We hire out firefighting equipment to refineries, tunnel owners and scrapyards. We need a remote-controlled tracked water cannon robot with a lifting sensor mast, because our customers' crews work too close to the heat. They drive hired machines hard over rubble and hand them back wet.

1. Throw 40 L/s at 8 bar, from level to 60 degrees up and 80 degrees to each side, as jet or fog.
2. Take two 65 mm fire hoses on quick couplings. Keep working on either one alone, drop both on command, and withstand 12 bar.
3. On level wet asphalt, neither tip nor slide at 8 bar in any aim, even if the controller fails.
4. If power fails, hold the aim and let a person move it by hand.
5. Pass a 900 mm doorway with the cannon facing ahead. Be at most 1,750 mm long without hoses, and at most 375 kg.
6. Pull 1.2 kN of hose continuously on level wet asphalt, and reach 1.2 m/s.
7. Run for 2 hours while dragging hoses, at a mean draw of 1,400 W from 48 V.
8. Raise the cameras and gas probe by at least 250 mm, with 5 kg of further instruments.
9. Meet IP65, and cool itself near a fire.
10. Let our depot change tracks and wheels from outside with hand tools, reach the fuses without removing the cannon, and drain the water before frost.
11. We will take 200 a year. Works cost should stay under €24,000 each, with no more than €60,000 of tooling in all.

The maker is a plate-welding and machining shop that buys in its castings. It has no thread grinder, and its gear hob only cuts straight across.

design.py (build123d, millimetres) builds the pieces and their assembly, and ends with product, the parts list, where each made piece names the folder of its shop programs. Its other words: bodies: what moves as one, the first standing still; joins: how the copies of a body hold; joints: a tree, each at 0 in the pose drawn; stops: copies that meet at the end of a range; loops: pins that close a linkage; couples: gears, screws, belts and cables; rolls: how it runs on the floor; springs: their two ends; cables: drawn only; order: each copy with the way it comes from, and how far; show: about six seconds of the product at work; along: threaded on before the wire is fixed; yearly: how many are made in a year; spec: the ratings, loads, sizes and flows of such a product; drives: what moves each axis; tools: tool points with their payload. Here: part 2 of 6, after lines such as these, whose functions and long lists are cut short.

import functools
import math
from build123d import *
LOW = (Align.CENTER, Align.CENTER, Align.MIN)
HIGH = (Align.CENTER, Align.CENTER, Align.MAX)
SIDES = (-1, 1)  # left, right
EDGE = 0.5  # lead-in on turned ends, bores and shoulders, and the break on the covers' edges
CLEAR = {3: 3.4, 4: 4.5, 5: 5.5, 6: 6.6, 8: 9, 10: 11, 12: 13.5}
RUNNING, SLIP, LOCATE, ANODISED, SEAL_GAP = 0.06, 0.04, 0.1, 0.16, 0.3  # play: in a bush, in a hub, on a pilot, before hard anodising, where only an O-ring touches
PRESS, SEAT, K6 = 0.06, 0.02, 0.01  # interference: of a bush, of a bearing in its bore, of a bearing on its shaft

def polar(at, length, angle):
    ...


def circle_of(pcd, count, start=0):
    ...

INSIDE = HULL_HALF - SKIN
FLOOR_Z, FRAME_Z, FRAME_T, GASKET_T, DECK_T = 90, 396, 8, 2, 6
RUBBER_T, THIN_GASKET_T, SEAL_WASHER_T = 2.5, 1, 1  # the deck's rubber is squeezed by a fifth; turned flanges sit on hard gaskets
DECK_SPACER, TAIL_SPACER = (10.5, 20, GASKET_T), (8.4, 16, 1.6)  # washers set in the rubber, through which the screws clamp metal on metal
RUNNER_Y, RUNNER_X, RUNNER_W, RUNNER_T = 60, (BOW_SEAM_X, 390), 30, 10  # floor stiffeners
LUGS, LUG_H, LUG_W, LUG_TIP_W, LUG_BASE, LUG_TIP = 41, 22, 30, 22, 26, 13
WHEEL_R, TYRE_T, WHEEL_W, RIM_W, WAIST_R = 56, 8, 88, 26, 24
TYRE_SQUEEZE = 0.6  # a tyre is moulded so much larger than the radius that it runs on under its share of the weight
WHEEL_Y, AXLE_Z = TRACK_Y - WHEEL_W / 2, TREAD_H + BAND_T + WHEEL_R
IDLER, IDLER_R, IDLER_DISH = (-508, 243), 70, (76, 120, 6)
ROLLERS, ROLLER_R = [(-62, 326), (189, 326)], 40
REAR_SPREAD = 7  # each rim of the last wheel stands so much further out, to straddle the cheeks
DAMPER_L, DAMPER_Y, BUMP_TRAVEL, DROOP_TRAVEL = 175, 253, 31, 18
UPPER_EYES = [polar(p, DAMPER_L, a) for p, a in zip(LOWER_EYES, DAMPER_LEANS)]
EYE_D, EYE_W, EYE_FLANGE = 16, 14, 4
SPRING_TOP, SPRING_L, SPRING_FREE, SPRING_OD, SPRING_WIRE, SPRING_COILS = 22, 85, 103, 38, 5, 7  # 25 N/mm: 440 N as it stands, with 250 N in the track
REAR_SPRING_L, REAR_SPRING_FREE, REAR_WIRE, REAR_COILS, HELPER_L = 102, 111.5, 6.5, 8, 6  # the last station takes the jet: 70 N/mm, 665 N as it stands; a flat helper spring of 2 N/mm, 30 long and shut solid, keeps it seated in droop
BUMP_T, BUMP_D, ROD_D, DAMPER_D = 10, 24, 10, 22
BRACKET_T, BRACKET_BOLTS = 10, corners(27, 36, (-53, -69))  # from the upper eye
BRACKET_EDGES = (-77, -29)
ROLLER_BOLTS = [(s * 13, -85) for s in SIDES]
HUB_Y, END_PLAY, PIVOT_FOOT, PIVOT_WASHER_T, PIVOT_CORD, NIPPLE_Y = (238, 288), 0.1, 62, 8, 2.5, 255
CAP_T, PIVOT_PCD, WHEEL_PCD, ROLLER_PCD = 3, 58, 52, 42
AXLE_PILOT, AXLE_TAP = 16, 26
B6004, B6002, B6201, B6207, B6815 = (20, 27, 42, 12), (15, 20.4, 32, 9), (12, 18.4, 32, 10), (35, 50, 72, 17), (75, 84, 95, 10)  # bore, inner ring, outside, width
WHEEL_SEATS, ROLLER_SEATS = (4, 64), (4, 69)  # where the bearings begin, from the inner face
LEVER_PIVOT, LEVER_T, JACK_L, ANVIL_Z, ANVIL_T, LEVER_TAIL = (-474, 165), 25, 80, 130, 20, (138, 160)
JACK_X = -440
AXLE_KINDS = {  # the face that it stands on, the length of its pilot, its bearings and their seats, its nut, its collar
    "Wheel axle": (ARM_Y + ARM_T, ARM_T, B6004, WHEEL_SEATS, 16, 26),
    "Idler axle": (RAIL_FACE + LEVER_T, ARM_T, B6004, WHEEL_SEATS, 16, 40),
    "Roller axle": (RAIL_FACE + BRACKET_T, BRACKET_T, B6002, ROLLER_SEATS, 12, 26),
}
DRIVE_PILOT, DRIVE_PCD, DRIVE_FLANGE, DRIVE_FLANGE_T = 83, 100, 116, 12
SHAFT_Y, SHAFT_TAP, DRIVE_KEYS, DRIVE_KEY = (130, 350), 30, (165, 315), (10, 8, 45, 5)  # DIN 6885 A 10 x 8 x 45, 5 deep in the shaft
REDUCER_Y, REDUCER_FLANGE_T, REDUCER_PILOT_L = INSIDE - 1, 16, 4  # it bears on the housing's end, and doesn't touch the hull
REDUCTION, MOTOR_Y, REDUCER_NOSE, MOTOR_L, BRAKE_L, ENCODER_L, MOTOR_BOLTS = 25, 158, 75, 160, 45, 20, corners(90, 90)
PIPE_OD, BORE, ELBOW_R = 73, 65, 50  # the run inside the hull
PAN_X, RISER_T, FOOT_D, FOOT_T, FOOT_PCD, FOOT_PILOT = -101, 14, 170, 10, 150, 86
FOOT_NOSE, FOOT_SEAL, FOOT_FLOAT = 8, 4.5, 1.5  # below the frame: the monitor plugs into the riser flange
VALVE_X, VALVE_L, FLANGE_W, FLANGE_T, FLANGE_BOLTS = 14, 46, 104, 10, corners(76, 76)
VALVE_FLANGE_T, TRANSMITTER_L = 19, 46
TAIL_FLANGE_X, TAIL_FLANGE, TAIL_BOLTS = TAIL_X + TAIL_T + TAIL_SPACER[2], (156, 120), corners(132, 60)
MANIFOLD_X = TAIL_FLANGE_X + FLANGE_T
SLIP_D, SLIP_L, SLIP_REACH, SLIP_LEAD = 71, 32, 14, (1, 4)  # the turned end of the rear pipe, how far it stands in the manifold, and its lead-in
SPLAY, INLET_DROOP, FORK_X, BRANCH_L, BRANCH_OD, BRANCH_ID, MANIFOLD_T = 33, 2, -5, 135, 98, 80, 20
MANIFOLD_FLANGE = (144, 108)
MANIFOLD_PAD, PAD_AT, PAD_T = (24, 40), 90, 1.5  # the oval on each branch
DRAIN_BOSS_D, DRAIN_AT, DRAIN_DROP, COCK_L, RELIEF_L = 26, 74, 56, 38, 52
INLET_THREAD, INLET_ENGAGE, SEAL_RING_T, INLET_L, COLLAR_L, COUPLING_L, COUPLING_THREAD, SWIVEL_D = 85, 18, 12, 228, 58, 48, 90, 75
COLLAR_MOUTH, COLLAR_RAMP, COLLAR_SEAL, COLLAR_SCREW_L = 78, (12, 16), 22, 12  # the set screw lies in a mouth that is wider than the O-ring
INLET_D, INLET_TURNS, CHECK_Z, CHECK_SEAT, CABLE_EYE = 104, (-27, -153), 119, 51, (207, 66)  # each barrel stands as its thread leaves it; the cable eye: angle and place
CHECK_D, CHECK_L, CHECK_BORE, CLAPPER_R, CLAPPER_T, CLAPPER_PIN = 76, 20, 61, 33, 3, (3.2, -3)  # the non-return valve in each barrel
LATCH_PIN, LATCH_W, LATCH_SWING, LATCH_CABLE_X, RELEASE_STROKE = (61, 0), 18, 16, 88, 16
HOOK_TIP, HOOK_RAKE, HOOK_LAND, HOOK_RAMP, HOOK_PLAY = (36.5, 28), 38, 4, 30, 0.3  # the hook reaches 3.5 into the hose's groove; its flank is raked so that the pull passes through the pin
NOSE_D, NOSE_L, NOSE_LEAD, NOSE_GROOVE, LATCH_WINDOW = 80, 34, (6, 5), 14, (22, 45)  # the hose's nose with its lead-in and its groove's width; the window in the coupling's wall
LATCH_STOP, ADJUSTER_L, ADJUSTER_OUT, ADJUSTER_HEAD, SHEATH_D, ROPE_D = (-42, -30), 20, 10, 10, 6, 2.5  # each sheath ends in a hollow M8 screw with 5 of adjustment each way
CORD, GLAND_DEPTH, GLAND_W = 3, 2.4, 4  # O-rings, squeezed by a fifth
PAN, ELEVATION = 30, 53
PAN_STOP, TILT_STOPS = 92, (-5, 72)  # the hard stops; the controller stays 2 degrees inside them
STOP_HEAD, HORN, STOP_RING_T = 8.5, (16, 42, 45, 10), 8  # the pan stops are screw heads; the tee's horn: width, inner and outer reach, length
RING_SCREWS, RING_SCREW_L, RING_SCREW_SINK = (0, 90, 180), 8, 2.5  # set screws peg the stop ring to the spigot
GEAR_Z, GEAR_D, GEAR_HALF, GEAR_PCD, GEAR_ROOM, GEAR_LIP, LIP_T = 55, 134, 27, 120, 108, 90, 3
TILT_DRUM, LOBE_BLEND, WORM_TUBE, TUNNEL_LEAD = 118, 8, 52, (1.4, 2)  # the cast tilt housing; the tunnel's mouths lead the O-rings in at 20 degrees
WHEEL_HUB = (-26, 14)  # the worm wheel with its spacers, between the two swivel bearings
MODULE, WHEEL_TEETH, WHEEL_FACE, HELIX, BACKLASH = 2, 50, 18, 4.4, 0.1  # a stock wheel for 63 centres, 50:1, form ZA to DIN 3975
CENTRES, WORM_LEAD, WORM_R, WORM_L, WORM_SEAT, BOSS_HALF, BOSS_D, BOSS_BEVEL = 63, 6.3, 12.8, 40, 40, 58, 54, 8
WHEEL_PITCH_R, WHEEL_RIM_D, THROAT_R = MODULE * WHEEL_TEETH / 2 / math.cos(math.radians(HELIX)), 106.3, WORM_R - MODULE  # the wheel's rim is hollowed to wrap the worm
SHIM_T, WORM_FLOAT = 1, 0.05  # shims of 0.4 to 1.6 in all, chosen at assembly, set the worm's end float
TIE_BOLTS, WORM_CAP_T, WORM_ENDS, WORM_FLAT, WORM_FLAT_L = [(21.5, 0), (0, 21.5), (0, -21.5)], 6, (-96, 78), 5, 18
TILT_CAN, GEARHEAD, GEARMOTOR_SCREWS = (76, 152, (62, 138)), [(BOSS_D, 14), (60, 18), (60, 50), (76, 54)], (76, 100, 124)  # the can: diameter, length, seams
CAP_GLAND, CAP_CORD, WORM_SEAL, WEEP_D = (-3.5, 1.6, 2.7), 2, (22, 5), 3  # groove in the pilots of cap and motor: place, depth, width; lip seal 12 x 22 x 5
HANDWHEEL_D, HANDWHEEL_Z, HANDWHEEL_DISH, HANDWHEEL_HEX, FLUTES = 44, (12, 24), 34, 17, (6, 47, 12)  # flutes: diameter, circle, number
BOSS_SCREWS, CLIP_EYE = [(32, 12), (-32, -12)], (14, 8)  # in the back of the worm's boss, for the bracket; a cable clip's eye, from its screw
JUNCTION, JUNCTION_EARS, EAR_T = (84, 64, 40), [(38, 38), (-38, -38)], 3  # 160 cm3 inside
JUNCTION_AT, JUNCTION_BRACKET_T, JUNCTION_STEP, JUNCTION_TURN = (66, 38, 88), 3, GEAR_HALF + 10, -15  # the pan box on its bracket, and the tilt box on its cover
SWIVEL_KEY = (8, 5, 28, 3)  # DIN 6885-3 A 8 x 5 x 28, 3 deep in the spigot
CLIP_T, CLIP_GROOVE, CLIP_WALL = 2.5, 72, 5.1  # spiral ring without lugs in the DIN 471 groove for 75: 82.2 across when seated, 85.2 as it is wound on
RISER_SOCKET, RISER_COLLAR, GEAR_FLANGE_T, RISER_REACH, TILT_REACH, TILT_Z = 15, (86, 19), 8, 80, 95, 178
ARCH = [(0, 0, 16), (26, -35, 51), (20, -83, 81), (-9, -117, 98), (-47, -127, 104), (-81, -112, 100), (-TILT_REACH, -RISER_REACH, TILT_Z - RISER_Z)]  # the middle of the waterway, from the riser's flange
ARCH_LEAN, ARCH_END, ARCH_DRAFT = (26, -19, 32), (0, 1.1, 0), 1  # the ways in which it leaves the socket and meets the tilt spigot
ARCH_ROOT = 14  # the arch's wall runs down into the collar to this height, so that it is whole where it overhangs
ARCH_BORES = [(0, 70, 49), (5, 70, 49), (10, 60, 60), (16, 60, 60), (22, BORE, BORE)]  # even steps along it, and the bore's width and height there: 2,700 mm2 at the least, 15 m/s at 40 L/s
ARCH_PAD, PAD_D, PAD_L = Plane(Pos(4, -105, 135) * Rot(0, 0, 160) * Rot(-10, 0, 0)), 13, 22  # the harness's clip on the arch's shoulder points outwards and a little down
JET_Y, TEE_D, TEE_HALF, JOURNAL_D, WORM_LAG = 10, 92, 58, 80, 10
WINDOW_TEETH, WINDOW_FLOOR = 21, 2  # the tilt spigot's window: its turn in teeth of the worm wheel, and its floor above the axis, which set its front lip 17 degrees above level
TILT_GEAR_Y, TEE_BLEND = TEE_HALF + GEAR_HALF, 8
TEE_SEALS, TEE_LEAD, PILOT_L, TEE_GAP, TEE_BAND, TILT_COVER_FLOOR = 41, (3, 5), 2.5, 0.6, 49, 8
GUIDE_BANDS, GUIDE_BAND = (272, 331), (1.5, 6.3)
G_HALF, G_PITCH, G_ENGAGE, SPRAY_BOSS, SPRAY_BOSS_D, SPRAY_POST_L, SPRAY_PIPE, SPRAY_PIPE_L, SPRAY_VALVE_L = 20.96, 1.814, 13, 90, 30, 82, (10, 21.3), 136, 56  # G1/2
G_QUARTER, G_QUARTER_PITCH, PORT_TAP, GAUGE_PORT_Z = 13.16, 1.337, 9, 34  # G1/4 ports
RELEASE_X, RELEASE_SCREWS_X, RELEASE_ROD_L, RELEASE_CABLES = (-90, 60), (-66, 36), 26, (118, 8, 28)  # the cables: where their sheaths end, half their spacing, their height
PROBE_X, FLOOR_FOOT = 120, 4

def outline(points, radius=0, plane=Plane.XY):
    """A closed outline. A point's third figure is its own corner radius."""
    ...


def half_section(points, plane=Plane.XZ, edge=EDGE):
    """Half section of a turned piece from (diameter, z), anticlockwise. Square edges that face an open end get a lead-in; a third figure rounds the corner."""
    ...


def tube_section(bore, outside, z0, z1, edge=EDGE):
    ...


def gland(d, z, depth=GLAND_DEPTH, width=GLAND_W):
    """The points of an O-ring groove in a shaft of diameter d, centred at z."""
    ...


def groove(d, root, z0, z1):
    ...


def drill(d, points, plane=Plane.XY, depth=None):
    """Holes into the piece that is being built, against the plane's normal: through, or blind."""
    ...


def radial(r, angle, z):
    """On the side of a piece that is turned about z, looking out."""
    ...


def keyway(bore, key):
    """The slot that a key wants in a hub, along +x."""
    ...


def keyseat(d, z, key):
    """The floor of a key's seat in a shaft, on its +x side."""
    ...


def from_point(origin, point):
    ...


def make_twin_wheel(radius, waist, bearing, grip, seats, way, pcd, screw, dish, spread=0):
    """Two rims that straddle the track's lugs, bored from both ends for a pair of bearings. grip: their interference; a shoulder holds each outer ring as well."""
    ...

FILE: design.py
def make_rear_wheel():
    return make_twin_wheel(WHEEL_R - TYRE_T, WAIST_R, B6004, SEAT, WHEEL_SEATS, 36, WHEEL_PCD, 5, None, REAR_SPREAD)


def make_idler():
    return make_twin_wheel(IDLER_R, IDLER_R - LUG_H - 4, B6004, SEAT, WHEEL_SEATS, 36, WHEEL_PCD, 5, IDLER_DISH)


def make_return_roller():
    return make_twin_wheel(ROLLER_R, ROLLER_R - LUG_H - 2, B6002, 4 * SEAT, ROLLER_SEATS, 23, ROLLER_PCD, 4, None)


def make_tyre():
    with BuildPart() as part:
        inner, outer = WHEEL_R - TYRE_T + 0.05, WHEEL_R + TYRE_SQUEEZE
        revolve(outline([(inner, 0), (outer, 0, 2), (outer, RIM_W, 2), (inner, RIM_W)], plane=Plane.XZ), Axis.Z)
    return part.part


def axle_levels(stands_on, plate, bearing, seats):
    """An axle's back, its shoulder, where its nut bears, and its end."""
    face = WHEEL_Y - stands_on
    return 0.5 - plate, face + seats[0], face + seats[1] + bearing[3], face + WHEEL_W - 0.5


def make_axle(stands_on, plate, bearing, seats, thread, collar):
    """A stub axle; z = 0 is the face of the plate that it is piloted in and bolted to. The bearings slide on, and the nut clamps their inner rings."""
    with BuildPart() as part:
        back, shoulder, nut, end = axle_levels(stands_on, plate, bearing, seats)
        pilot, neck, d = AXLE_PILOT - SLIP, min(collar, bearing[1] - 0.4), bearing[0] - SEAT
        root = [(collar, 0), (collar, shoulder - 7), (neck, shoulder - 7), (neck, shoulder)] if neck < collar else [(collar, 0), (collar, shoulder)]
        relief = [(d, nut - 3.5), (thread - 2.6, nut - 3.5), (thread - 2.6, nut), (thread, nut)]
        revolve(half_section([(0, back), (pilot, back), (pilot, 0), *root, (d, shoulder), *relief, (thread, end), (0, end)]), Axis.Z)
        drill(10, [(0, 0)], Plane.XY.offset(back).reverse(), AXLE_TAP)
    return part.part


def make_wheel_axle():
    return make_axle(*AXLE_KINDS["Wheel axle"])


def make_idler_axle():
    return make_axle(*AXLE_KINDS["Idler axle"])


def make_roller_axle():
    return make_axle(*AXLE_KINDS["Roller axle"])


def make_spacer(bore, outside, length):
    with BuildPart() as part:
        revolve(tube_section(bore, outside, 0, length), Axis.Z)
    return part.part


def make_wheel_spacer():
    return make_spacer(B6004[0] + 1, 26, WHEEL_SEATS[1] - WHEEL_SEATS[0] - B6004[3])


def make_roller_spacer():
    return make_spacer(B6002[0] + 1, 20, ROLLER_SEATS[1] - ROLLER_SEATS[0] - B6002[3])


def make_eye_sleeve():
    with BuildPart() as part:
        d, end = EYE_D - RUNNING, EYE_FLANGE + EYE_W
        revolve(half_section([(10.5, 0), (22, 0), (22, EYE_FLANGE), (d, EYE_FLANGE), (d, end), (10.5, end)]), Axis.Z)
    return part.part


def make_bracket(front):
    """Holds a damper's upper eye, at the origin; the foremost one reaches on to the inclined damper."""
    with BuildPart() as part:
        eye, (x0, x1) = from_point(UPPER_EYES[1], UPPER_EYES[0]), BRACKET_EDGES
        back = [(eye[0] - 13, 13, 12), (eye[0] - 13, -13, 12), (-100, -13, 30), (x0, -36, 12)] if front else [(x0, 13, 4)]
        extrude(outline([(x0, -98, 4), (x1, -98, 4), (x1, -13, 6), (13, -13, 12), (13, 13, 12), *back]), BRACKET_T)
        drill(CLEAR[8], BRACKET_BOLTS)
        drill(10, [(0, 0), eye] if front else [(0, 0)])
    return part.part


def make_damper_bracket():
    return make_bracket(False)


def make_front_bracket():
    return make_bracket(True)


def make_roller_bracket():
    with BuildPart() as part:
        extrude(outline([(-26, -106, 5), (26, -106, 5), (26, 22, 20), (-26, 22, 20)]), BRACKET_T)
        drill(CLEAR[8], ROLLER_BOLTS)
        drill(AXLE_PILOT, [(0, 0)])
    return part.part


def make_tension_lever():
    """Turns about its clamp screw; the jack screw in its tail pushes the idler forward into the track. With the clamp screw out, the idler comes away and the track lifts off.

    The jack takes a hexagon key, and its nut a box spanner from above. All four wheels on their bump stops free 32 mm of belt; to climb out of the sprocket the lugs need 59.
    """
    with BuildPart() as part:
        idler, jack = from_point(LEVER_PIVOT, IDLER), JACK_X - LEVER_PIVOT[0]
        z0, z1 = (z - LEVER_PIVOT[1] for z in LEVER_TAIL)
        extrude(outline([(-20, z0, 18), (jack + 10, z0, 4), (jack + 10, z1, 2), (jack - 18, z1, 4), (idler[0] + 14, idler[1] + 24, 17), (idler[0] - 30, idler[1] + 14, 17)]), LEVER_T)
        drill(CLEAR[12], [(0, 0)])
        drill(AXLE_PILOT, [idler])
        drill(10, [(jack, LEVER_T / 2)], Plane.XZ)
    return part.part


def damper_eye(z):
    with BuildSketch(Plane.XZ) as sketch, Locations((0, z)):
        Circle(13)
        Circle(EYE_D / 2, mode=Mode.SUBTRACT)
    return sketch.sketch


def make_damper_rod():
    """The upper eye is the origin, and the damper hangs down -z. The boss under the spring seat is the bump stop."""
    with BuildPart() as part:
        revolve(half_section([(0, -105), (ROD_D, -105), (ROD_D, -SPRING_TOP - BUMP_T), (BUMP_D, -SPRING_TOP - BUMP_T), (BUMP_D, -SPRING_TOP), (SPRING_OD, -SPRING_TOP), (SPRING_OD, 4 - SPRING_TOP), (14, 4 - SPRING_TOP), (14, -10), (0, -10)]), Axis.Z)
        extrude(damper_eye(0), EYE_W / 2 - 0.2, both=True)
    return part.part


def make_damper_body(seat):
    with BuildPart() as part:
        top, end = -SPRING_TOP - BUMP_T - BUMP_TRAVEL, 10 - DAMPER_L
        revolve(half_section([(0, end), (14, end), (14, end + 14), (20, end + 14), (20, seat - 5), (SPRING_OD, seat - 5), (SPRING_OD, seat), (DAMPER_D, seat), (DAMPER_D, top), (ROD_D + 0.1, top), (ROD_D + 0.1, -142), (0, -142)]), Axis.Z)
        extrude(damper_eye(-DAMPER_L), EYE_W / 2 - 0.2, both=True)
    return part.part


def make_damper_spring(length, wire, coils):
    with BuildPart() as part:
        pitch = (length - wire) / coils
        with BuildLine() as coil:
            Helix(pitch, pitch, (SPRING_OD - wire) / 2, center=(0, 0, wire / 2))
        with BuildSketch(Plane.XZ), Locations(((SPRING_OD - wire) / 2, wire / 2)):
            Circle(wire / 2)
        turn = sweep(path=coil.line, is_frenet=True)
        for k in range(1, coils):
            add(Pos(0, 0, k * pitch) * turn)
    return part.part


def make_helper_spring():
    return make_ring(DAMPER_D + 0.5, SPRING_OD, HELPER_L, EDGE)


# ---------------------------------------------------------------- Bought drive units
def on_motor_axis(x):
    """Across the motor, x ahead of the sprocket's axis, looking forward."""
    return Plane((-x, 0, MOTOR_Y), x_dir=(0, 1, 0), z_dir=(-1, 0, 0))


def make_reducer_case():
    with BuildPart() as part:
        back, pilot, nose = REDUCER_Y - REDUCER_FLANGE_T, B6207[2] - RUNNING, REDUCER_Y + REDUCER_PILOT_L
        revolve(half_section([(51, 104), (96, 104), (96, back), (DRIVE_FLANGE - 2, back), (DRIVE_FLANGE - 2, REDUCER_Y), (pilot, REDUCER_Y), (pilot, nose), (51, nose), *groove(51, 70, 122.1, 111.9)]), Axis.Z)
        with BuildSketch(on_motor_axis(36)):
            Circle(42)
        extrude(amount=REDUCER_NOSE - 36)
        with BuildSketch(on_motor_axis(REDUCER_NOSE)):
            RectangleRounded(108, 108, 10)
        extrude(amount=-14)
        drill(31, [(0, 0)], on_motor_axis(REDUCER_NOSE), REDUCER_NOSE - 10)
        drill(80, [(0, 0)], on_motor_axis(REDUCER_NOSE), 3)
        drill(6, MOTOR_BOLTS, on_motor_axis(REDUCER_NOSE), 14)
        drill(8, circle_of(DRIVE_PCD, 6, 30), Plane.XY.offset(REDUCER_Y), REDUCER_FLANGE_T)
    return part.part


def make_reducer_output():
    with BuildPart() as part:
        bore = B6207[0] + SLIP
        revolve(half_section([(0, 106), (50.9, 106), *groove(50.9, 69.9, 112, 122), (50.9, INSIDE + 1), (bore, INSIDE + 1), (bore, SHAFT_Y[0] - 2), (0, SHAFT_Y[0] - 2)]), Axis.Z)
        extrude(Pos(0, 0, SHAFT_Y[0]) * keyway(B6207[0], DRIVE_KEY), INSIDE, mode=Mode.SUBTRACT)
    return part.part


def make_reducer_input():
    with BuildPart() as part:
        with BuildSketch(on_motor_axis(25.7)):
            Circle(15.45)
        extrude(amount=REDUCER_NOSE - 29)
        drill(19, [(0, 0)], on_motor_axis(REDUCER_NOSE), 37)
        with Locations(on_motor_axis(REDUCER_NOSE)), Locations((9, 0)):
            Box(6, 6, 37, align=HIGH, mode=Mode.SUBTRACT)
    return part.part


def make_drive_motor():
    """Its front face is z = 0; its plug box stands on the +y side."""
    with BuildPart() as part:
        revolve(half_section([(19.1, -2.5), (79.9, -2.5), (79.9, 0), (102, 0), (102, MOTOR_L), (19.1, MOTOR_L), *groove(19.1, 60, MOTOR_L - 20, 20)]), Axis.Z)
        with BuildSketch():
            RectangleRounded(108, 108, 10)
            Circle(45, mode=Mode.SUBTRACT)
        extrude(amount=10)
        with Locations((0, 56, 125)):
            Box(30, 16, 44)
        drill(CLEAR[6], MOTOR_BOLTS)
    return part.part


def make_drive_rotor():
    with BuildPart() as part:
        end = MOTOR_L + BRAKE_L + ENCODER_L - 6
        revolve(half_section([(0, -36), (19, -36), *groove(19, 59, 20.5, MOTOR_L - 20.5), (19, end), (0, end)]), Axis.Z)
        with Locations((9, 0, -20)):
            Box(5.6, 6, 28)
    return part.part


def make_drive_brake():
    with BuildPart() as part:
        revolve(tube_section(19.2, 96, MOTOR_L, MOTOR_L + BRAKE_L), Axis.Z)
    return part.part


def make_drive_encoder():
    with BuildPart() as part:
        z0, z1 = MOTOR_L + BRAKE_L, MOTOR_L + BRAKE_L + ENCODER_L
        revolve(half_section([(19.2, z0), (60, z0), (60, z1), (0, z1), (0, z1 - 5), (19.2, z1 - 5)]), Axis.Z)
    return part.part


# ---------------------------------------------------------------- Pipework
def elbow_body(d, radius=ELBOW_R):
    """A quarter bend about z, from +x to +y."""
    with BuildPart() as part:
        with BuildSketch(Plane.XZ), Locations((radius, 0)):
            Circle(d / 2)
        revolve(axis=Axis.Z, revolution_arc=90)
    return part.part


def make_elbow():
    with BuildPart() as part:
        with BuildSketch(Plane.XZ), Locations((ELBOW_R, 0)):
            Circle(PIPE_OD / 2)
            Circle(BORE / 2, mode=Mode.SUBTRACT)
        revolve(axis=Axis.Z, revolution_arc=90)
    return part.part


def make_front_pipe():
    with BuildPart() as part:
        revolve(tube_section(BORE, PIPE_OD, 0, VALVE_X - VALVE_FLANGE_T - PAN_X - ELBOW_R, 0), Axis.Z)
    return part.part


def make_rear_pipe():
    """Its turned end slides in the manifold's O-ring, 5 each way, which takes up the shrinkage of the welds and the valve's tolerance.

    The joint's thrust, 4.8 kN at 12 bar, goes into the deck frame by the riser flange's six screws, and into the tail plate by the tail flange's four.
    """
    with BuildPart() as part:
        end, (lead, ramp) = MANIFOLD_X + SLIP_REACH - VALVE_X - VALVE_L - VALVE_FLANGE_T, SLIP_LEAD
        revolve(half_section([(BORE, 0), (PIPE_OD, 0), (PIPE_OD, end - SLIP_L), (SLIP_D, end - SLIP_L), (SLIP_D, end - ramp), (SLIP_D - 2 * lead, end), (BORE, end)], edge=0), Axis.Z)
    return part.part


def make_riser_flange():
    """The monitor's foot seals in its socket, so the thickness of the plates between them doesn't matter."""
    with BuildPart() as part:
        socket, floor = B6815[0] + SEAL_GAP, RISER_T - FOOT_NOSE - FOOT_FLOAT
        revolve(half_section([(BORE, 0), (FOOT_D, 0), (FOOT_D, RISER_T), (socket + 2, RISER_T), (socket, RISER_T - 2), (socket, floor), (BORE, floor)]), Axis.Z)
        drill(8, circle_of(FOOT_PCD, 6))
    return part.part


def valve_flange_outline():
    with BuildSketch() as sketch:
        RectangleRounded(FLANGE_W, FLANGE_W, 10)
        Circle(BORE / 2, mode=Mode.SUBTRACT)
    return sketch.sketch


def make_valve_flange(hole):
    """Faced after welding."""
    with BuildPart() as part:
        extrude(valve_flange_outline(), VALVE_FLANGE_T)
        drill(hole, FLANGE_BOLTS)
    return part.part


def make_tapped_flange():
    return make_valve_flange(8)


def make_plain_flange():
    return make_valve_flange(CLEAR[8])


def make_tail_flange():
    """Carries the manifold, which is bedded on it in flange sealant, and shuts the recess of the slip joint's O-ring."""
    with BuildPart() as part:
        with BuildSketch():
            RectangleRounded(*TAIL_FLANGE, 10)
        extrude(amount=FLANGE_T)
        drill(SLIP_D + 2 * SEAL_GAP, [(0, 0)])
        drill(CLEAR[8], FLANGE_BOLTS)
        drill(8, TAIL_BOLTS)
    return part.part


def make_tail_gasket():
    with BuildPart() as part:
        with BuildSketch():
            RectangleRounded(*TAIL_FLANGE, 10)
            RectangleRounded(FLANGE_W + 2, FLANGE_W + 2, 10, mode=Mode.SUBTRACT)
        extrude(amount=GASKET_T)
        drill(TAIL_SPACER[1], TAIL_BOLTS)
    return part.part


def make_main_valve():
    """DN65 wafer butterfly valve along x; its quarter-turn actuator stands on its +y side."""
    with BuildPart() as part:
        Cylinder(46, VALVE_L, rotation=(0, 90, 0))
        Cylinder(14, 80, rotation=(-90, 0, 0), align=LOW)
        with BuildSketch(Plane.XZ.offset(-76)):
            RectangleRounded(90, 72, 12)
        extrude(amount=-100)
        drill(BORE, [(0, 0)], Plane.YZ)
        Cylinder(6.05, 130, rotation=(-90, 0, 0), align=LOW, mode=Mode.SUBTRACT)
        Cylinder(6.05, 41, rotation=(90, 0, 0), align=LOW, mode=Mode.SUBTRACT)
    return part.part


def make_valve_disc():
    with BuildPart() as part:
        Sphere(BORE / 2 - 0.05)
        Box(BORE, BORE, 6, mode=Mode.INTERSECT)
        with Locations((0, -40, 0)):
            Cylinder(6, 168, rotation=(-90, 0, 0), align=LOW)
    return part.part


MANIFOLD_FACE = Plane((0, 0, 0), x_dir=(0, 1, 0), z_dir=(math.cos(math.radians(INLET_DROOP)), 0, math.sin(math.radians(INLET_DROOP))))  # the manifold is drawn level, and its face leans


def branch(side, along=0):
    """Across one of the manifold's two inlets, looking out of it."""
    way = Vector(math.cos(math.radians(SPLAY)), side * math.sin(math.radians(SPLAY)), 0)
    return Plane(Vector(FORK_X, 0, 0) + way * along, x_dir=(0, 0, 1), z_dir=way)


def drain_port(side):
    """Under one of the branches, the lowest place of the waterway, looking down."""
    return Plane(branch(side, DRAIN_AT).origin - Vector(0, 0, DRAIN_DROP), x_dir=(0, side, 0), z_dir=(0, 0, -1))


def manifold_pad(side):
    with BuildPart() as part:
        across = branch(side, PAD_AT)
        with BuildSketch(Plane(across.origin, x_dir=(0, 0, 1), z_dir=across.y_dir * -side)):
            Ellipse(MANIFOLD_PAD[0] / 2, MANIFOLD_PAD[1] / 2)
        extrude(amount=BRANCH_OD)
        with Locations(across):
            Cylinder(BRANCH_OD / 2 + PAD_T, BRANCH_L, mode=Mode.INTERSECT)
    return part.part


def manifold_body(stock=0):
    with BuildPart() as part:
        for side in SIDES:
            with BuildSketch(branch(side, -5)):
                Circle(BRANCH_OD / 2)
            extrude(amount=BRANCH_L + 5 + stock)
        split(bisect_by=Plane.YZ.offset(MANIFOLD_T / 2))
        with BuildSketch(Plane.YZ.offset(MANIFOLD_T)):
            RectangleRounded(*MANIFOLD_FLANGE, 18)
        extrude(amount=-MANIFOLD_T - 2 - stock)
        fillet([e for e in part.edges().filter_by(GeomType.ELLIPSE) if e.center().X > MANIFOLD_T - 0.1], 3)
        for side in SIDES:
            add(manifold_pad(side))
            with BuildSketch(drain_port(side)):
                Circle(DRAIN_BOSS_D / 2)
            extrude(amount=BRANCH_ID / 2 - DRAIN_DROP, taper=-5)
    return part.part


def manifold_passage(stock=0, beyond=0):
    with BuildPart() as part:
        for side in SIDES:
            with BuildSketch(branch(side, -5)):
                Circle(BRANCH_ID / 2)
            extrude(amount=BRANCH_L + 5 + beyond)
        split(bisect_by=MANIFOLD_FACE.offset(MANIFOLD_T))
        with BuildSketch(MANIFOLD_FACE.offset(-beyond)):
            Circle((SLIP_D + SEAL_GAP) / 2 - stock)
        extrude(amount=MANIFOLD_T + beyond + 2)
    return part.part


def make_manifold():
    with BuildPart() as part:
        add(manifold_body())
        split(bisect_by=MANIFOLD_FACE)
        add(manifold_passage(), mode=Mode.SUBTRACT)
        for side in SIDES:
            drill(INLET_THREAD, [(0, 0)], branch(side, BRANCH_L), INLET_ENGAGE + 6)
            drill(G_QUARTER, [(0, 0)], drain_port(side), PORT_TAP)
            drill(11.8, [(0, 0)], drain_port(side), DRAIN_DROP / 2)
        drill(SLIP_D + 2 * GLAND_DEPTH, [(0, 0)], MANIFOLD_FACE.reverse(), GLAND_W)
        drill(8, FLANGE_BOLTS, MANIFOLD_FACE.reverse(), 15)
    return part.part

def make_drain_cock():
    """Opened after use, with main valve and spray valve open, it empties stand pipe, monitor, main and barrels."""
    with BuildPart() as part:
        add(Rot(0, 0, 30) * make_hexagon(21, COCK_L, shank=(G_QUARTER, PORT_TAP - 1)))
        drill(8, [(0, 0)], Plane.XY.offset(COCK_L), COCK_L / 2 - 6)
    return part.part


def make_cock_handle():
    """Drawn shut, across the cock."""
    with BuildPart() as part:
        with BuildSketch(Plane.YZ.offset(10.5)), Locations((0, COCK_L / 2)):
            Circle(8)
            SlotOverall(32, 8)
        extrude(amount=11)
    return part.part


def make_seal_ring():
    """The barrel's shoulder clamps it to the manifold; an O-ring in each face shuts the thread in."""
    with BuildPart() as part:
        recess, bore = INLET_THREAD + 2 * CORD + 1, INLET_THREAD + 0.3
        revolve(half_section([(recess, 0), (106, 0), (106, SEAL_RING_T), (recess, SEAL_RING_T), *groove(recess, bore, SEAL_RING_T - GLAND_DEPTH, GLAND_DEPTH)]), Axis.Z)
    return part.part


CHECK_SCREW, EYE_SEAT, COLLAR_SCREW = radial(CHECK_SEAT, 90, CHECK_Z), radial(INLET_D / 2, *CABLE_EYE), radial((COLLAR_MOUTH - ANODISED) / 2 + COLLAR_SCREW_L, 180, 7)


def make_inlet_barrel():
    """Body of a non-return valve; z = 0 is the manifold's face. Its far end is the spigot that the swivel collar turns on; two holes take a pin spanner."""
    with BuildPart() as part:
        d, clip, shoulder = SWIVEL_D - ANODISED, INLET_L + 34, CHECK_Z + CHECK_L / 2
        neck = [(INLET_THREAD, -INLET_ENGAGE), (INLET_THREAD, SEAL_RING_T), (100, SEAL_RING_T), (100, 32), (94, 38), (94, 46), (INLET_D, 58)]
        body = [(INLET_D, 142), (96, 152), (96, 166), (88, 175), (88, INLET_L - 24), (94, INLET_L - 17), (94, INLET_L)]
        step = [(COLLAR_MOUTH - ANODISED, INLET_L), (COLLAR_MOUTH - ANODISED, INLET_L + COLLAR_RAMP[0] - EDGE), (d, INLET_L + COLLAR_RAMP[1] - EDGE)]
        spigot = [*step, *gland(d, INLET_L + COLLAR_SEAL), *groove(d, CLIP_GROOVE, clip, clip + CLIP_T + 0.15), (d, clip + 7)]
        revolve(half_section([(CHECK_D, -INLET_ENGAGE), *neck, *body, *spigot, (BORE, clip + 7), (BORE, shoulder), (CHECK_D, shoulder)]), Axis.Z)
        for angle in (0, 180):
            drill(6, [(0, 0)], radial(50, angle, 22), 6)
        drill(16, [(0, 0)], CHECK_SCREW.offset(2), 2)
        drill(8, [(0, 0)], CHECK_SCREW, CHECK_SEAT)
        drill(5, [(0, 0)], EYE_SEAT, 9)
    return part.part


def make_check_valve():
    """Insert with two sprung clappers; its seat is z = 0. Back pressure sets it on the barrel's shoulder, and a screw in its groove holds it against the flow."""
    with BuildPart() as part:
        d = CHECK_D - LOCATE
        revolve(half_section([(CHECK_BORE, 0), (d, 0), *gland(d, CHECK_L / 2, 2.5, 8.1), (d, CHECK_L), (BORE, CHECK_L)]), Axis.Z)
        Box(BORE + 2, 10, CHECK_L / 2, align=LOW)
        with Locations(*[(s * (CLAPPER_R + 2), 0) for s in SIDES]):
            Box(3.8, 14, 7, align=HIGH)
        drill(4.1, [(s * CLAPPER_PIN[0], CLAPPER_PIN[1]) for s in SIDES], Plane.YZ)
    return part.part


def make_clapper():
    """Half a disc that hinges about x, drawn as the flow holds it open."""
    with BuildPart() as part:
        with BuildSketch(Plane.XZ), Locations((0, CLAPPER_PIN[0])):
            Circle(CLAPPER_R)
        extrude(amount=-CLAPPER_T)
        split(bisect_by=Plane.XY, keep=Keep.BOTTOM)
        Cylinder(CLAPPER_T - 0.1, 2 * CLAPPER_R, rotation=(0, 90, 0))
        Cylinder(2, 2 * CLAPPER_R + 7, rotation=(0, 90, 0))
    return part.part


def make_swivel_collar():
    """Turned until the coupling's latch stands on top, and locked there by a set screw; the hose swivels in the coupling. The screw's hole passes 1 clear of the O-ring, which a ramp then leads in."""
    with BuildPart() as part:
        land, recess, floor = 34 - 2 * END_PLAY, COUPLING_THREAD + 2 * CORD + 1, COLLAR_L - GLAND_DEPTH
        revolve(half_section([(COLLAR_MOUTH, 0), (108, 0), (108, COLLAR_L), (recess, COLLAR_L), (recess, floor), (COUPLING_THREAD, floor), (COUPLING_THREAD, land), (SWIVEL_D, land), (SWIVEL_D, COLLAR_RAMP[1]), (COLLAR_MOUTH, COLLAR_RAMP[0])]), Axis.Z)
        drill(6, [(0, 0)], COLLAR_SCREW.offset(4), 20)
    return part.part


def make_quick_coupling():
    """DN65 fire coupling, female, with the window through which its latch reaches the hose on the +x side."""
    with BuildPart() as part:
        ribs = [p for z in (18, 28) for p in gland(106, z, 2, 3)]
        revolve(half_section([(BORE, -14), (COUPLING_THREAD, -14), (COUPLING_THREAD, 0), (102, 0), (102, 8), (106, 12), *ribs, (106, COUPLING_L - 4), (100, COUPLING_L), (NOSE_D, COUPLING_L), (NOSE_D, COUPLING_L - NOSE_L), (BORE, COUPLING_L - NOSE_L)]), Axis.Z)
        with Locations((0, 0, LATCH_WINDOW[0])):
            Box(NOSE_D, LATCH_W + 0.2, LATCH_WINDOW[1] - LATCH_WINDOW[0], align=(Align.MIN, Align.CENTER, Align.MIN), mode=Mode.SUBTRACT)
    return part.part


def make_latch_bracket():
    """Carries the latch's pin, and the adjuster of its cable."""
    with BuildPart() as part:
        extrude(outline([(50, 13), (50, 24), (66, 22), (74, 8), (74, -20), (LATCH_CABLE_X + 9, LATCH_STOP[1]), (LATCH_CABLE_X + 9, LATCH_STOP[0]), (55, LATCH_STOP[0]), (55, 4)], 1.5, Plane.XZ), LATCH_W / 2 + 3, both=True)
        with Locations((70, 0, LATCH_STOP[1])):
            Box(60, LATCH_W + 0.2, 60, align=LOW, mode=Mode.SUBTRACT)
        with Locations((LATCH_PIN[0], 0, LATCH_PIN[1])):
            Cylinder(3, LATCH_W + 10, rotation=(90, 0, 0))
        drill(106, [(0, 0)])
        drill(8, [(LATCH_CABLE_X, 0)])
    return part.part


def make_cable_adjuster():
    with BuildPart() as part:
        add(make_hexagon(10, ADJUSTER_HEAD, shank=(8, ADJUSTER_L)))
        drill(SHEATH_D + 0.2, [(0, 0)], Plane.XY.offset(ADJUSTER_HEAD), ADJUSTER_HEAD - 2)
        drill(ROPE_D + 1, [(0, 0)])
    return part.part


def make_coupling_latch():
    """Its hook lies in the groove of the hose's nose, which lifts it by the ramp as it is pushed home. Pulled through 7 of its 16 degrees, it lets the hose go."""
    with BuildPart() as part:
        heel = HOOK_TIP[0], HOOK_TIP[1] + HOOK_LAND
        hook = [polar(HOOK_TIP, 8, HOOK_RAKE), (*HOOK_TIP, 0.3), heel, polar(heel, 9, 90 - HOOK_RAMP)]
        extrude(outline([*hook, (58, 40), (94, 4), (94, -6), (56, -6, 5), (54, 24)], 2, Plane.XZ), LATCH_W / 2, both=True)
        drill(6.1, [LATCH_PIN], Plane.XZ)
    return part.part


def make_hose_coupling():
    """The groove for the latch runs all round its nose, so that the hose can swivel."""
    with BuildPart() as part:
        nose, binding = NOSE_D - LOCATE, [p for z in (171, 178) for p in gland(82, z, 1, 2)]
        root, foot = 2 * (HOOK_TIP[0] - HOOK_PLAY), HOOK_TIP[1] - COUPLING_L - 2 * HOOK_PLAY
        catch = [(nose, foot + (nose - root) / 2 * math.tan(math.radians(HOOK_RAKE))), (root, foot), (root, foot + NOSE_GROOVE), (nose, foot + NOSE_GROOVE)]
        head = [(60, -NOSE_L), (nose - NOSE_LEAD[0], -NOSE_L), (nose, NOSE_LEAD[1] - NOSE_L), *catch, (nose, 0), (102, 0), (102, 10), (96, 12), (96, 34), (104, 36), *gland(104, 45, 1.5, 2), (104, 54), (90, 58), (88, 80)]
        revolve(half_section(head + [(78, 84), (78, 165), (82, 165), *binding, (82, 184), (70, 184), (70, 110), (60, 110)]), Axis.Z)
        for z, reach, count in ((23, 48, 8), (69, 44, 4)):
            with Locations((0, 0, z)), PolarLocations(reach, count, 22.5):
                Box(7, 6, 18)
    return part.part


def make_release_actuator():
    """Pulls both couplings' cables, so that the robot drops its hoses and withdraws. Drawn at its x, on the floor runners."""
    with BuildPart() as part:
        (x0, x1), (stop, spread, z) = RELEASE_X, RELEASE_CABLES
        with Locations(((x0 + x1) / 2, 0)):
            Box(x1 - x0 - 20, 2 * RUNNER_Y + RUNNER_W, FLOOR_FOOT, align=LOW)
            Box(x1 - x0, 70, 2 * z, align=LOW)
        extrude(outline([(x1, 0), (stop, 0), (stop, z + 10), (stop - 8, z + 10), (stop - 8, 10), (x1, 10)], plane=Plane.XZ), 20, both=True)
        drill(12.1, [(0, z)], Plane.YZ.offset(x1), 60)
        drill(ROPE_D + 1, [(s * spread, z) for s in SIDES], Plane.YZ.offset(stop), 8)
        drill(CLEAR[6], [(x, s * RUNNER_Y) for x in RELEASE_SCREWS_X for s in SIDES])
    return part.part


def make_release_rod():
    with BuildPart() as part:
        with Locations((RELEASE_X[1] + RELEASE_ROD_L, 0, RELEASE_CABLES[2])):
            Cylinder(6, 60, rotation=(0, 90, 0), align=HIGH)
            Box(8, 28, 14, align=(Align.MAX, Align.CENTER, Align.CENTER))
    return part.part


# ---------------------------------------------------------------- Monitor: one worm drive serves pan and tilt. Its origin lies on the swivel's axis, level with the worm
def swivel_seats():
    return WHEEL_HUB[0] - B6815[3], WHEEL_HUB[1]


FOOT_STOP = circle_of(GEAR_PCD, 1, -PAN)
COVER_STOPS = [polar((0, 0), GEAR_PCD / 2, s * (PAN_STOP + 2 * math.degrees(math.asin(STOP_HEAD / GEAR_PCD)))) for s in SIDES]


def pan_spigot_section():
    d, foot, shoulder = B6815[0] + K6, -GEAR_Z, swivel_seats()[0]
    frame, clip, top = foot - DECK_T - GASKET_T - FRAME_T, WHEEL_HUB[1] + B6815[3], GEAR_HALF + RISER_SOCKET - 2
    nose = [(d, frame - FOOT_NOSE), *gland(d, frame - FOOT_SEAL), (d, frame + FOOT_FLOAT), (FOOT_PILOT, frame + FOOT_FLOAT)]
    flange = [(FOOT_PILOT, foot + THIN_GASKET_T), (FOOT_D, foot + THIN_GASKET_T), (FOOT_D, foot + FOOT_T), (83, foot + FOOT_T)]
    journal = [(83, shoulder), (d, shoulder), *groove(d, CLIP_GROOVE, clip, clip + CLIP_T + 0.15), *gland(d, top - 5), (d, top)]
    return half_section([(BORE, frame - FOOT_NOSE), *nose, *flange, *journal, (BORE, top)])


def make_pan_spigot():
    with BuildPart() as part:
        revolve(pan_spigot_section(), Axis.Z)
        extrude(keyseat(B6815[0], 0, SWIVEL_KEY), SWIVEL_KEY[1], mode=Mode.SUBTRACT)
        drill(CLEAR[8], circle_of(FOOT_PCD, 6))
        drill(5, FOOT_STOP)
    return part.part


def ring_screw_seats():
    """Where the stop ring's screws enter the tilt spigot."""
    turn = ELEVATION - sum(TILT_STOPS) / 2 - 180 - WORM_LAG + WINDOW_TEETH * 360 / WHEEL_TEETH
    return [radial((JOURNAL_D - TEE_GAP) / 2, turn + angle, TILT_GEAR_Y + TEE_HALF + 1 + STOP_RING_T / 2) for angle in RING_SCREWS]


def make_tilt_spigot():
    """Water comes in along its axis and leaves by the window, which faces up. As the jet is lowered, the tee's neck passes behind the window's front lip, which limits the recoil.

    The jet lies between the ball bearings and a PTFE band, which carries the tee's far end and keeps the steel faces 0.3 apart.
    """
    with BuildPart() as part:
        d, journal, jet, clip = B6815[0] + K6, JOURNAL_D - TEE_GAP, TILT_GEAR_Y, swivel_seats()[0]
        end, shoulder, top, floor = clip - 7, WHEEL_HUB[1] + B6815[3], jet + JET_Y + RISER_REACH, jet - BORE / 2 - 2
        outside = [(d, end), *groove(d, CLIP_GROOVE, clip - CLIP_T - 0.15, clip), (d, shoulder), (journal, shoulder), *gland(journal, jet - TEE_SEALS), *gland(journal, jet + TEE_SEALS)]
        outside += [*gland(journal, jet + TEE_BAND, GUIDE_BAND[0] - (TEE_GAP - RUNNING) / 2, GUIDE_BAND[1] + 0.2), (journal, top - 20), (PIPE_OD, top - 10), (PIPE_OD, top)]
        revolve(half_section(outside + [(BORE, top), (BORE, floor), (0, floor), (0, floor - 14), (56, floor - 14), (56, end)]), Axis.Z)
        with Locations((WINDOW_FLOOR, 0, jet)):
            Box(JOURNAL_D, JOURNAL_D, BORE, align=(Align.MIN, Align.CENTER, Align.CENTER), mode=Mode.SUBTRACT)
        extrude(keyseat(B6815[0], 0, SWIVEL_KEY), SWIVEL_KEY[1], mode=Mode.SUBTRACT)
        for seat in ring_screw_seats():
            drill(5, [(0, 0)], seat, RING_SCREW_SINK)
    return part.part


BOSS_BACK = Plane.YZ.offset(CENTRES + BOSS_D / 2)
GEAR_NIPPLE, CLIP_PAD = radial(GEAR_D / 2, 110, 0), Plane(BOSS_BACK.location * Pos(-CLIP_EYE[0], -11))


def boss_end(side):
    """The face at one end of the worm's tunnel, looking out."""
    return Plane((CENTRES, side * BOSS_HALF, 0), x_dir=(1, 0, 0), z_dir=(0, side, 0))


def gear_housing_outline():
    with BuildSketch() as sketch:
        Circle(GEAR_D / 2)
        add(outline([(0, -BOSS_HALF), (CENTRES + BOSS_D / 2, -BOSS_HALF), (CENTRES + BOSS_D / 2, BOSS_HALF), (0, BOSS_HALF)]))
        fillet([v for v in sketch.vertices() if 0 < v.X < CENTRES - BOSS_D / 2 and abs(abs(v.Y) - BOSS_HALF) < 0.01], 9)
    return sketch.sketch


def swivel_steps():
    """The bores of a gear housing, each with the level at which it ends: the wheel's room, the bearing's seat, the lip."""
    return (GEAR_ROOM, WHEEL_HUB[1] - 2), (B6815[2] - SEAT, WHEEL_HUB[1] + B6815[3]), (GEAR_LIP, GEAR_HALF)


def bore_gear_housing():
    """Both housings are packed with grease. O-rings seal cap and motor, a lip seal the worm; cover and flange are bedded in flange sealant."""
    for d, z in swivel_steps():
        drill(d, [(0, 0)], Plane.XY.offset(-GEAR_HALF).reverse(), z + GEAR_HALF)
    drill(B6201[2], [(0, 0)], boss_end(1))  # H7: the outer rings slide
    with Locations(*[boss_end(side) for side in SIDES]):
        Cone(B6201[2] / 2, (B6201[2] + TUNNEL_LEAD[0]) / 2, TUNNEL_LEAD[1], align=HIGH, mode=Mode.SUBTRACT)
    drill(CLEAR[5], TIE_BOLTS, boss_end(1))
    drill(6, [(0, 0)], GEAR_NIPPLE, GEAR_D / 4)
    drill(CLEAR[6], circle_of(GEAR_PCD, 4, 45))


def make_gear_housing():
    with BuildPart() as part:
        extrude(gear_housing_outline(), GEAR_HALF, both=True)
        chamfer(part.edges().filter_by(Axis.Y).group_by(Axis.X)[-1], BOSS_BEVEL)
        bore_gear_housing()
        drill(4, BOSS_SCREWS, BOSS_BACK, 10)
    return part.part


def lobed_outline(start=45):
    """The tilt gear's drum, with a lobe round each of its screws."""
    with BuildSketch() as sketch:
        Circle(TILT_DRUM / 2)
        with Locations(*circle_of(GEAR_PCD, 4, start)):
            Circle((GEAR_D - GEAR_PCD) / 2)
        fillet([v for v in sketch.vertices() if v.Y and abs(math.hypot(v.X, v.Y) - TILT_DRUM / 2) < 0.01], LOBE_BLEND)
    return sketch.sketch


def tilt_housing_body(stock=0):
    """A thin-walled drum round the wheel, a tube round the worm, and bosses for the grease nipple and the cable clip."""
    with BuildPart() as part:
        extrude(lobed_outline(), GEAR_HALF + stock, both=True)
        with Locations((CENTRES, 0)):
            Cylinder(WORM_TUBE / 2, 2 * (BOSS_HALF + stock), rotation=(90, 0, 0))
        with Locations(GEAR_NIPPLE):
            Cylinder(PAD_D / 2, PAD_L, align=HIGH)
        with BuildSketch(BOSS_BACK), Locations((CLIP_PAD.origin.Y, 0)):
            SlotCenterToCenter(-2 * CLIP_PAD.origin.Z, PAD_D, rotation=90)
        extrude(amount=-PAD_L)
    return part.part


def make_tilt_housing():
    with BuildPart() as part:
        add(tilt_housing_body())
        bore_gear_housing()
        drill(4, [(0, 0)], CLIP_PAD, 7)
    return part.part


def make_gear_cover(lip, floor, hole):
    """Carries the second swivel bearing, and is piloted in the housing."""
    with BuildPart() as part:
        seat, bore, pilot = swivel_seats()[0], B6815[2] - SEAT, GEAR_ROOM - LOCATE
        back = seat - (floor + 3 if floor else LIP_T)
        middle = [(lip, seat - floor), (0, seat - floor), (0, back)] if floor else [(lip, back)]
        revolve(half_section([(GEAR_D, back), (GEAR_D, -GEAR_HALF), (pilot, -GEAR_HALF), (pilot, 3 - GEAR_HALF), (bore, 3 - GEAR_HALF), (bore, seat), (lip, seat), *middle]), Axis.Z)
        drill(hole, circle_of(GEAR_PCD, 4, 45))
    return part.part


def make_pan_cover():
    with BuildPart() as part:
        add(make_gear_cover(88, 0, 6))
        drill(5, COVER_STOPS)
    return part.part


TILT_COVER_BACK = Plane((0, 0, swivel_seats()[0] - TILT_COVER_FLOOR - 3), x_dir=(*polar((0, 0), 1, JUNCTION_TURN), 0), z_dir=(0, 0, -1))


def make_tilt_cover():
    with BuildPart() as part:
        add(make_gear_cover(GEAR_LIP, TILT_COVER_FLOOR, CLEAR[6]))
        extrude(lobed_outline(), GEAR_D, both=True, mode=Mode.INTERSECT)
        drill(4, JUNCTION_EARS, TILT_COVER_BACK, 8)
    return part.part


def throat_rise(z):
    """How much higher the wheel's tooth gaps lie at z from its middle, as they curve round the worm."""
    reach = WORM_R + 1.25 * MODULE
    return reach - math.sqrt(reach**2 - z**2)


def wheel_gap(z):
    """Section of one involute tooth gap at z; the first tooth stands on +x."""
    pitch, slant, flank = WHEEL_PITCH_R, math.cos(math.radians(HELIX)), math.tan(math.radians(20))
    involute = lambda r: math.tan(a := math.acos(pitch * math.cos(math.atan(flank / slant)) / r)) - a
    half = lambda r: math.degrees((math.pi * MODULE / 2 + BACKLASH - 2 * flank * throat_rise(z)) / slant / 2 / pitch + involute(r) - involute(pitch))
    root, beyond, middle = pitch - 1.25 * MODULE + throat_rise(z), WHEEL_RIM_D / 2 + 0.5, 180 / WHEEL_TEETH + math.degrees(z * math.tan(math.radians(HELIX)) / pitch)
    up, down = ([(*polar((0, 0), r, middle + s * half(r)), z) for r in (root, (root + beyond) / 2, beyond)] for s in SIDES)
    return Face(Wire([Edge.make_three_point_arc(*up), Edge.make_line(up[2], down[2]), Edge.make_three_point_arc(*down[::-1]), Edge.make_line(down[0], up[0])]))


def make_keyed_spacer(length):
    with BuildPart() as part:
        revolve(tube_section(B6815[0] + LOCATE, B6815[1] - 0.5, 0, length), Axis.Z)
        extrude(keyway(B6815[0], SWIVEL_KEY), length, mode=Mode.SUBTRACT)
    return part.part


def make_gear_spacer():
    return make_keyed_spacer(-WHEEL_HUB[0] - WHEEL_FACE / 2)


def make_thin_gear_spacer():
    return make_keyed_spacer(WHEEL_HUB[1] - WHEEL_FACE / 2)


def make_worm_wheel():
    """Throated: its teeth wrap 75 degrees of the worm, and two of them share the 2,120 N of the tilt's 100 N m along lines 14 long, at 330 MPa; the key bears 80 MPa at the peak.

    It is bought, since a throat takes a hob that is the worm's twin, and the shop's hob only cuts straight across.
    """
    with BuildPart() as gap:
        loft([wheel_gap(k * (WHEEL_FACE + 1) / 6) for k in range(-3, 4)])
    with BuildPart() as part:
        revolve(tube_section(B6815[0] + LOCATE, WHEEL_RIM_D, -WHEEL_FACE / 2, WHEEL_FACE / 2, 0), Axis.Z)
        Torus(CENTRES, THROAT_R, mode=Mode.SUBTRACT)
        with PolarLocations(0, WHEEL_TEETH):
            add(gap.part, mode=Mode.SUBTRACT)
        extrude(keyway(B6815[0], SWIVEL_KEY), 30, both=True, mode=Mode.SUBTRACT)
    return part.part


def worm_section():
    tip, neck, d = 2 * (WORM_R + MODULE), 17, B6201[0] + K6
    half = [(tip, WORM_L / 2), (neck, WORM_L / 2, 1.5), (neck, WORM_SEAT), (d, WORM_SEAT)]
    return half_section([(0, WORM_ENDS[0]), (d, WORM_ENDS[0]), *[(x, -z, *r) for x, z, *r in half[::-1]], *half, (d, WORM_ENDS[1]), (0, WORM_ENDS[1])])


def worm_gap(r):
    """Width of the thread's groove at a radius."""
    return WORM_LEAD / 2 + 2 * (r - WORM_R) * math.tan(math.radians(20))


def make_worm():
    """One start, right-handed, hardened and polished. Its groove faces -x at z = 0; the motor drives the flat at +z, the handwheel the one at -z."""
    with BuildPart() as part:
        revolve(worm_section(), Axis.Z)
        root, out = WORM_R - 1.25 * MODULE, WORM_R + MODULE + 0.5
        gap = outline([(root, -worm_gap(root) / 2), (out, -worm_gap(out) / 2), (out, worm_gap(out) / 2), (root, worm_gap(root) / 2)], plane=Plane.XZ)
        turn = Solid.sweep(gap.face(), Wire([Edge.make_helix(WORM_LEAD, WORM_LEAD, WORM_R)]), is_frenet=True)
        for k in range(-4, 4):
            add(Pos(0, 0, k * WORM_LEAD) * Rot(0, 0, 180) * turn, mode=Mode.SUBTRACT)
        for end in WORM_ENDS:
            with Locations((WORM_FLAT, 0, end)):
                Box(4, 14, 2 * WORM_FLAT_L, align=(Align.MIN, Align.CENTER, Align.CENTER), mode=Mode.SUBTRACT)
    return part.part


def make_worm_cap():
    """Its pilot stops short of the bearing by the shims and the end float, so the tie rods pull it on to the housing and never through the balls."""
    with BuildPart() as part:
        pilot, reach, way = B6201[2] - LOCATE, WORM_SEAT + B6201[3] + SHIM_T + WORM_FLOAT - BOSS_HALF, B6201[0] + 0.5
        seat = [(WORM_SEAL[0], WORM_CAP_T), (WORM_SEAL[0], WORM_CAP_T - WORM_SEAL[1]), (way, WORM_CAP_T - WORM_SEAL[1])]
        revolve(half_section([(24, reach), (pilot, reach), *gland(pilot, *CAP_GLAND), (pilot, 0), (BOSS_D, 0), (BOSS_D, WORM_CAP_T), *seat, (way, reach + 3), (24, reach + 3)]), Axis.Z)
        drill(CLEAR[5], TIE_BOLTS)
    return part.part


def handwheel_section():
    (z0, z1), bore = HANDWHEEL_Z, B6201[0] + SLIP
    return half_section([(bore, 0), (22, 0), (22, z0), (HANDWHEEL_D, z0), (HANDWHEEL_D, z1), (bore, z1)])


def make_handwheel():
    """Fingers turn it while the water is off. Against the jet it needs up to 2.7 N m: 18 N on a ratchet of 150 on its hexagon."""
    with BuildPart() as part:
        revolve(handwheel_section(), Axis.Z)
        with BuildSketch(Plane.XY.offset(WORM_FLAT_L)):
            Circle(HANDWHEEL_DISH / 2)
            RegularPolygon(HANDWHEEL_HEX / 2, 6, major_radius=False, mode=Mode.SUBTRACT)
        extrude(amount=HANDWHEEL_Z[1], mode=Mode.SUBTRACT)
        drill(FLUTES[0], circle_of(*FLUTES[1:]))
        drill(5, circle_of(28, 6, 30))
        drill(4, [(0, 6)], Plane.YZ.offset(11), 8)
    return part.part


def make_gearmotor(d, length, seams, gearhead=()):
    """Sealed 24 V planetary gearmotor; z = 0 is its mounting face."""
    with BuildPart() as part:
        reach, pilot = WORM_SEAT + B6201[3] - BOSS_HALF, B6201[2] - LOCATE
        outside = [(24, reach), (pilot, reach), *gland(pilot, *CAP_GLAND), (pilot, 0), (BOSS_D, 0), *gearhead, *[p for z in seams for p in gland(d, z, 0.8, 1.5)], (d, length)]
        revolve(half_section(outside + [(0, length), (0, 30), (28.1, 30), (28.1, 23.9), (20.1, 23.9), (20.1, 0), (24, 0)]), Axis.Z)
        drill(5, TIE_BOLTS, Plane.XY.reverse(), 12)
    return part.part


def make_tilt_motor():
    with BuildPart() as part:
        add(make_gearmotor(*TILT_CAN, GEARHEAD))
        with Locations(*[radial(TILT_CAN[0] / 2, 110, z) for z in GEARMOTOR_SCREWS]):
            Cylinder(3, 4)
    return part.part


def make_gearmotor_shaft():
    with BuildPart() as part:
        revolve(half_section([(B6201[0] + SLIP, 3), (20, 3), (20, 24), (28, 24), (28, 29.9), (0, 29.9), (0, 22), (B6201[0] + SLIP, 22)]), Axis.Z)
        with Locations((WORM_FLAT + SLIP, 0, 3.5)):
            Box(2, 8, 19, align=(Align.MIN, Align.CENTER, Align.MIN))
    return part.part


def make_monitor_encoder(can):
    with BuildPart() as part:
        d, z = can[0] - 8, can[1]
        revolve(half_section([(0, z), (d, z), (d, z + 10), (d - 28, z + 10), (d - 28, z + 6), (0, z + 6)]), Axis.Z)
    return part.part


RISER_WEEP, TEE_WEEP = radial(GEAR_D / 2, 180, 3), Plane((-GEAR_D / 2, TEE_HALF - GEAR_FLANGE_T / 2, 0), z_dir=(-1, 0, 0))
GAUGE_PORT = radial(SPRAY_BOSS_D / 2, 60, GAUGE_PORT_Z)


def arch_section(wide, high):
    """An oval whose halves meet with a little draft."""
    halves = [[Vector(s * x * wide, s * y * high) for x, y in circle_of(1, 16)[:9]] for s in SIDES]
    ways = [[Vector(polar((0, 0), s * high * math.pi / 16, angle)) for angle in (90 + ARCH_DRAFT, -90 - ARCH_DRAFT)] for s in SIDES]
    return Wire([Edge.make_spline(half, ends, parameters=list(range(9)), scale=False) for half, ends in zip(halves, ways)])


def arch_planes():
    """Square to the waterway at each of its steps, with x level. The first lie inside the socket."""
    points, lean, steps = [Vector(p) for p in ARCH], Vector(ARCH_LEAN), ARCH_BORES[-1][0]
    line = Edge.make_spline([points[0] - lean, *points], [lean.normalized(), Vector(ARCH_END)], scale=False)
    return [Plane(line @ t, x_dir=(line % t).cross(Vector(0, 0, 1)), z_dir=line % t) for t in (k / steps for k in range(steps + 1))]


def riser_run(d):
    """The arch's outside or its passage, by the diameter at its end: it leans out of the socket, and winds over to the tilt axis in one sweep."""
    bores = [ARCH_BORES[0][1:]]
    for (first, *start), (last, *end) in zip(ARCH_BORES, ARCH_BORES[1:]):
        shares = [math.sin(math.pi / 2 * (k + 1) / (last - first)) ** 2 for k in range(last - first)]
        bores += [[a + (b - a) * share for a, b in zip(start, end)] for share in shares]
    run = Solid.make_loft([across * arch_section(wide + d - BORE, high + d - BORE) for across, (wide, high) in zip(arch_planes(), bores)])
    return run.split(Plane.XY.offset(ARCH_ROOT if d > BORE else RISER_SOCKET))


def riser_body(stock=0):
    """The riser's outside: flange and pilot, socket, arch, the boss for the spray and the pad for the harness's clip."""
    with BuildPart() as part:
        pilot = GEAR_LIP - LOCATE + 2 * stock
        foot = [(0, -PILOT_L - stock), (pilot, -PILOT_L - stock), (pilot, -stock), (GEAR_D, -stock)]
        revolve(half_section(foot + [(GEAR_D, GEAR_FLANGE_T, 1.5), (RISER_COLLAR[0], GEAR_FLANGE_T, 4), (*RISER_COLLAR, 1), (0, RISER_COLLAR[1])], edge=0), Axis.Z)
        add(riser_run(PIPE_OD))
        with Locations((0, 0, SPRAY_BOSS)):
            Cylinder(SPRAY_BOSS_D / 2, 60, align=HIGH)
        with BuildSketch(ARCH_PAD):
            Circle(PAD_D / 2)
        extrude(amount=PAD_L, dir=(0, 0, -1))
    return part.part
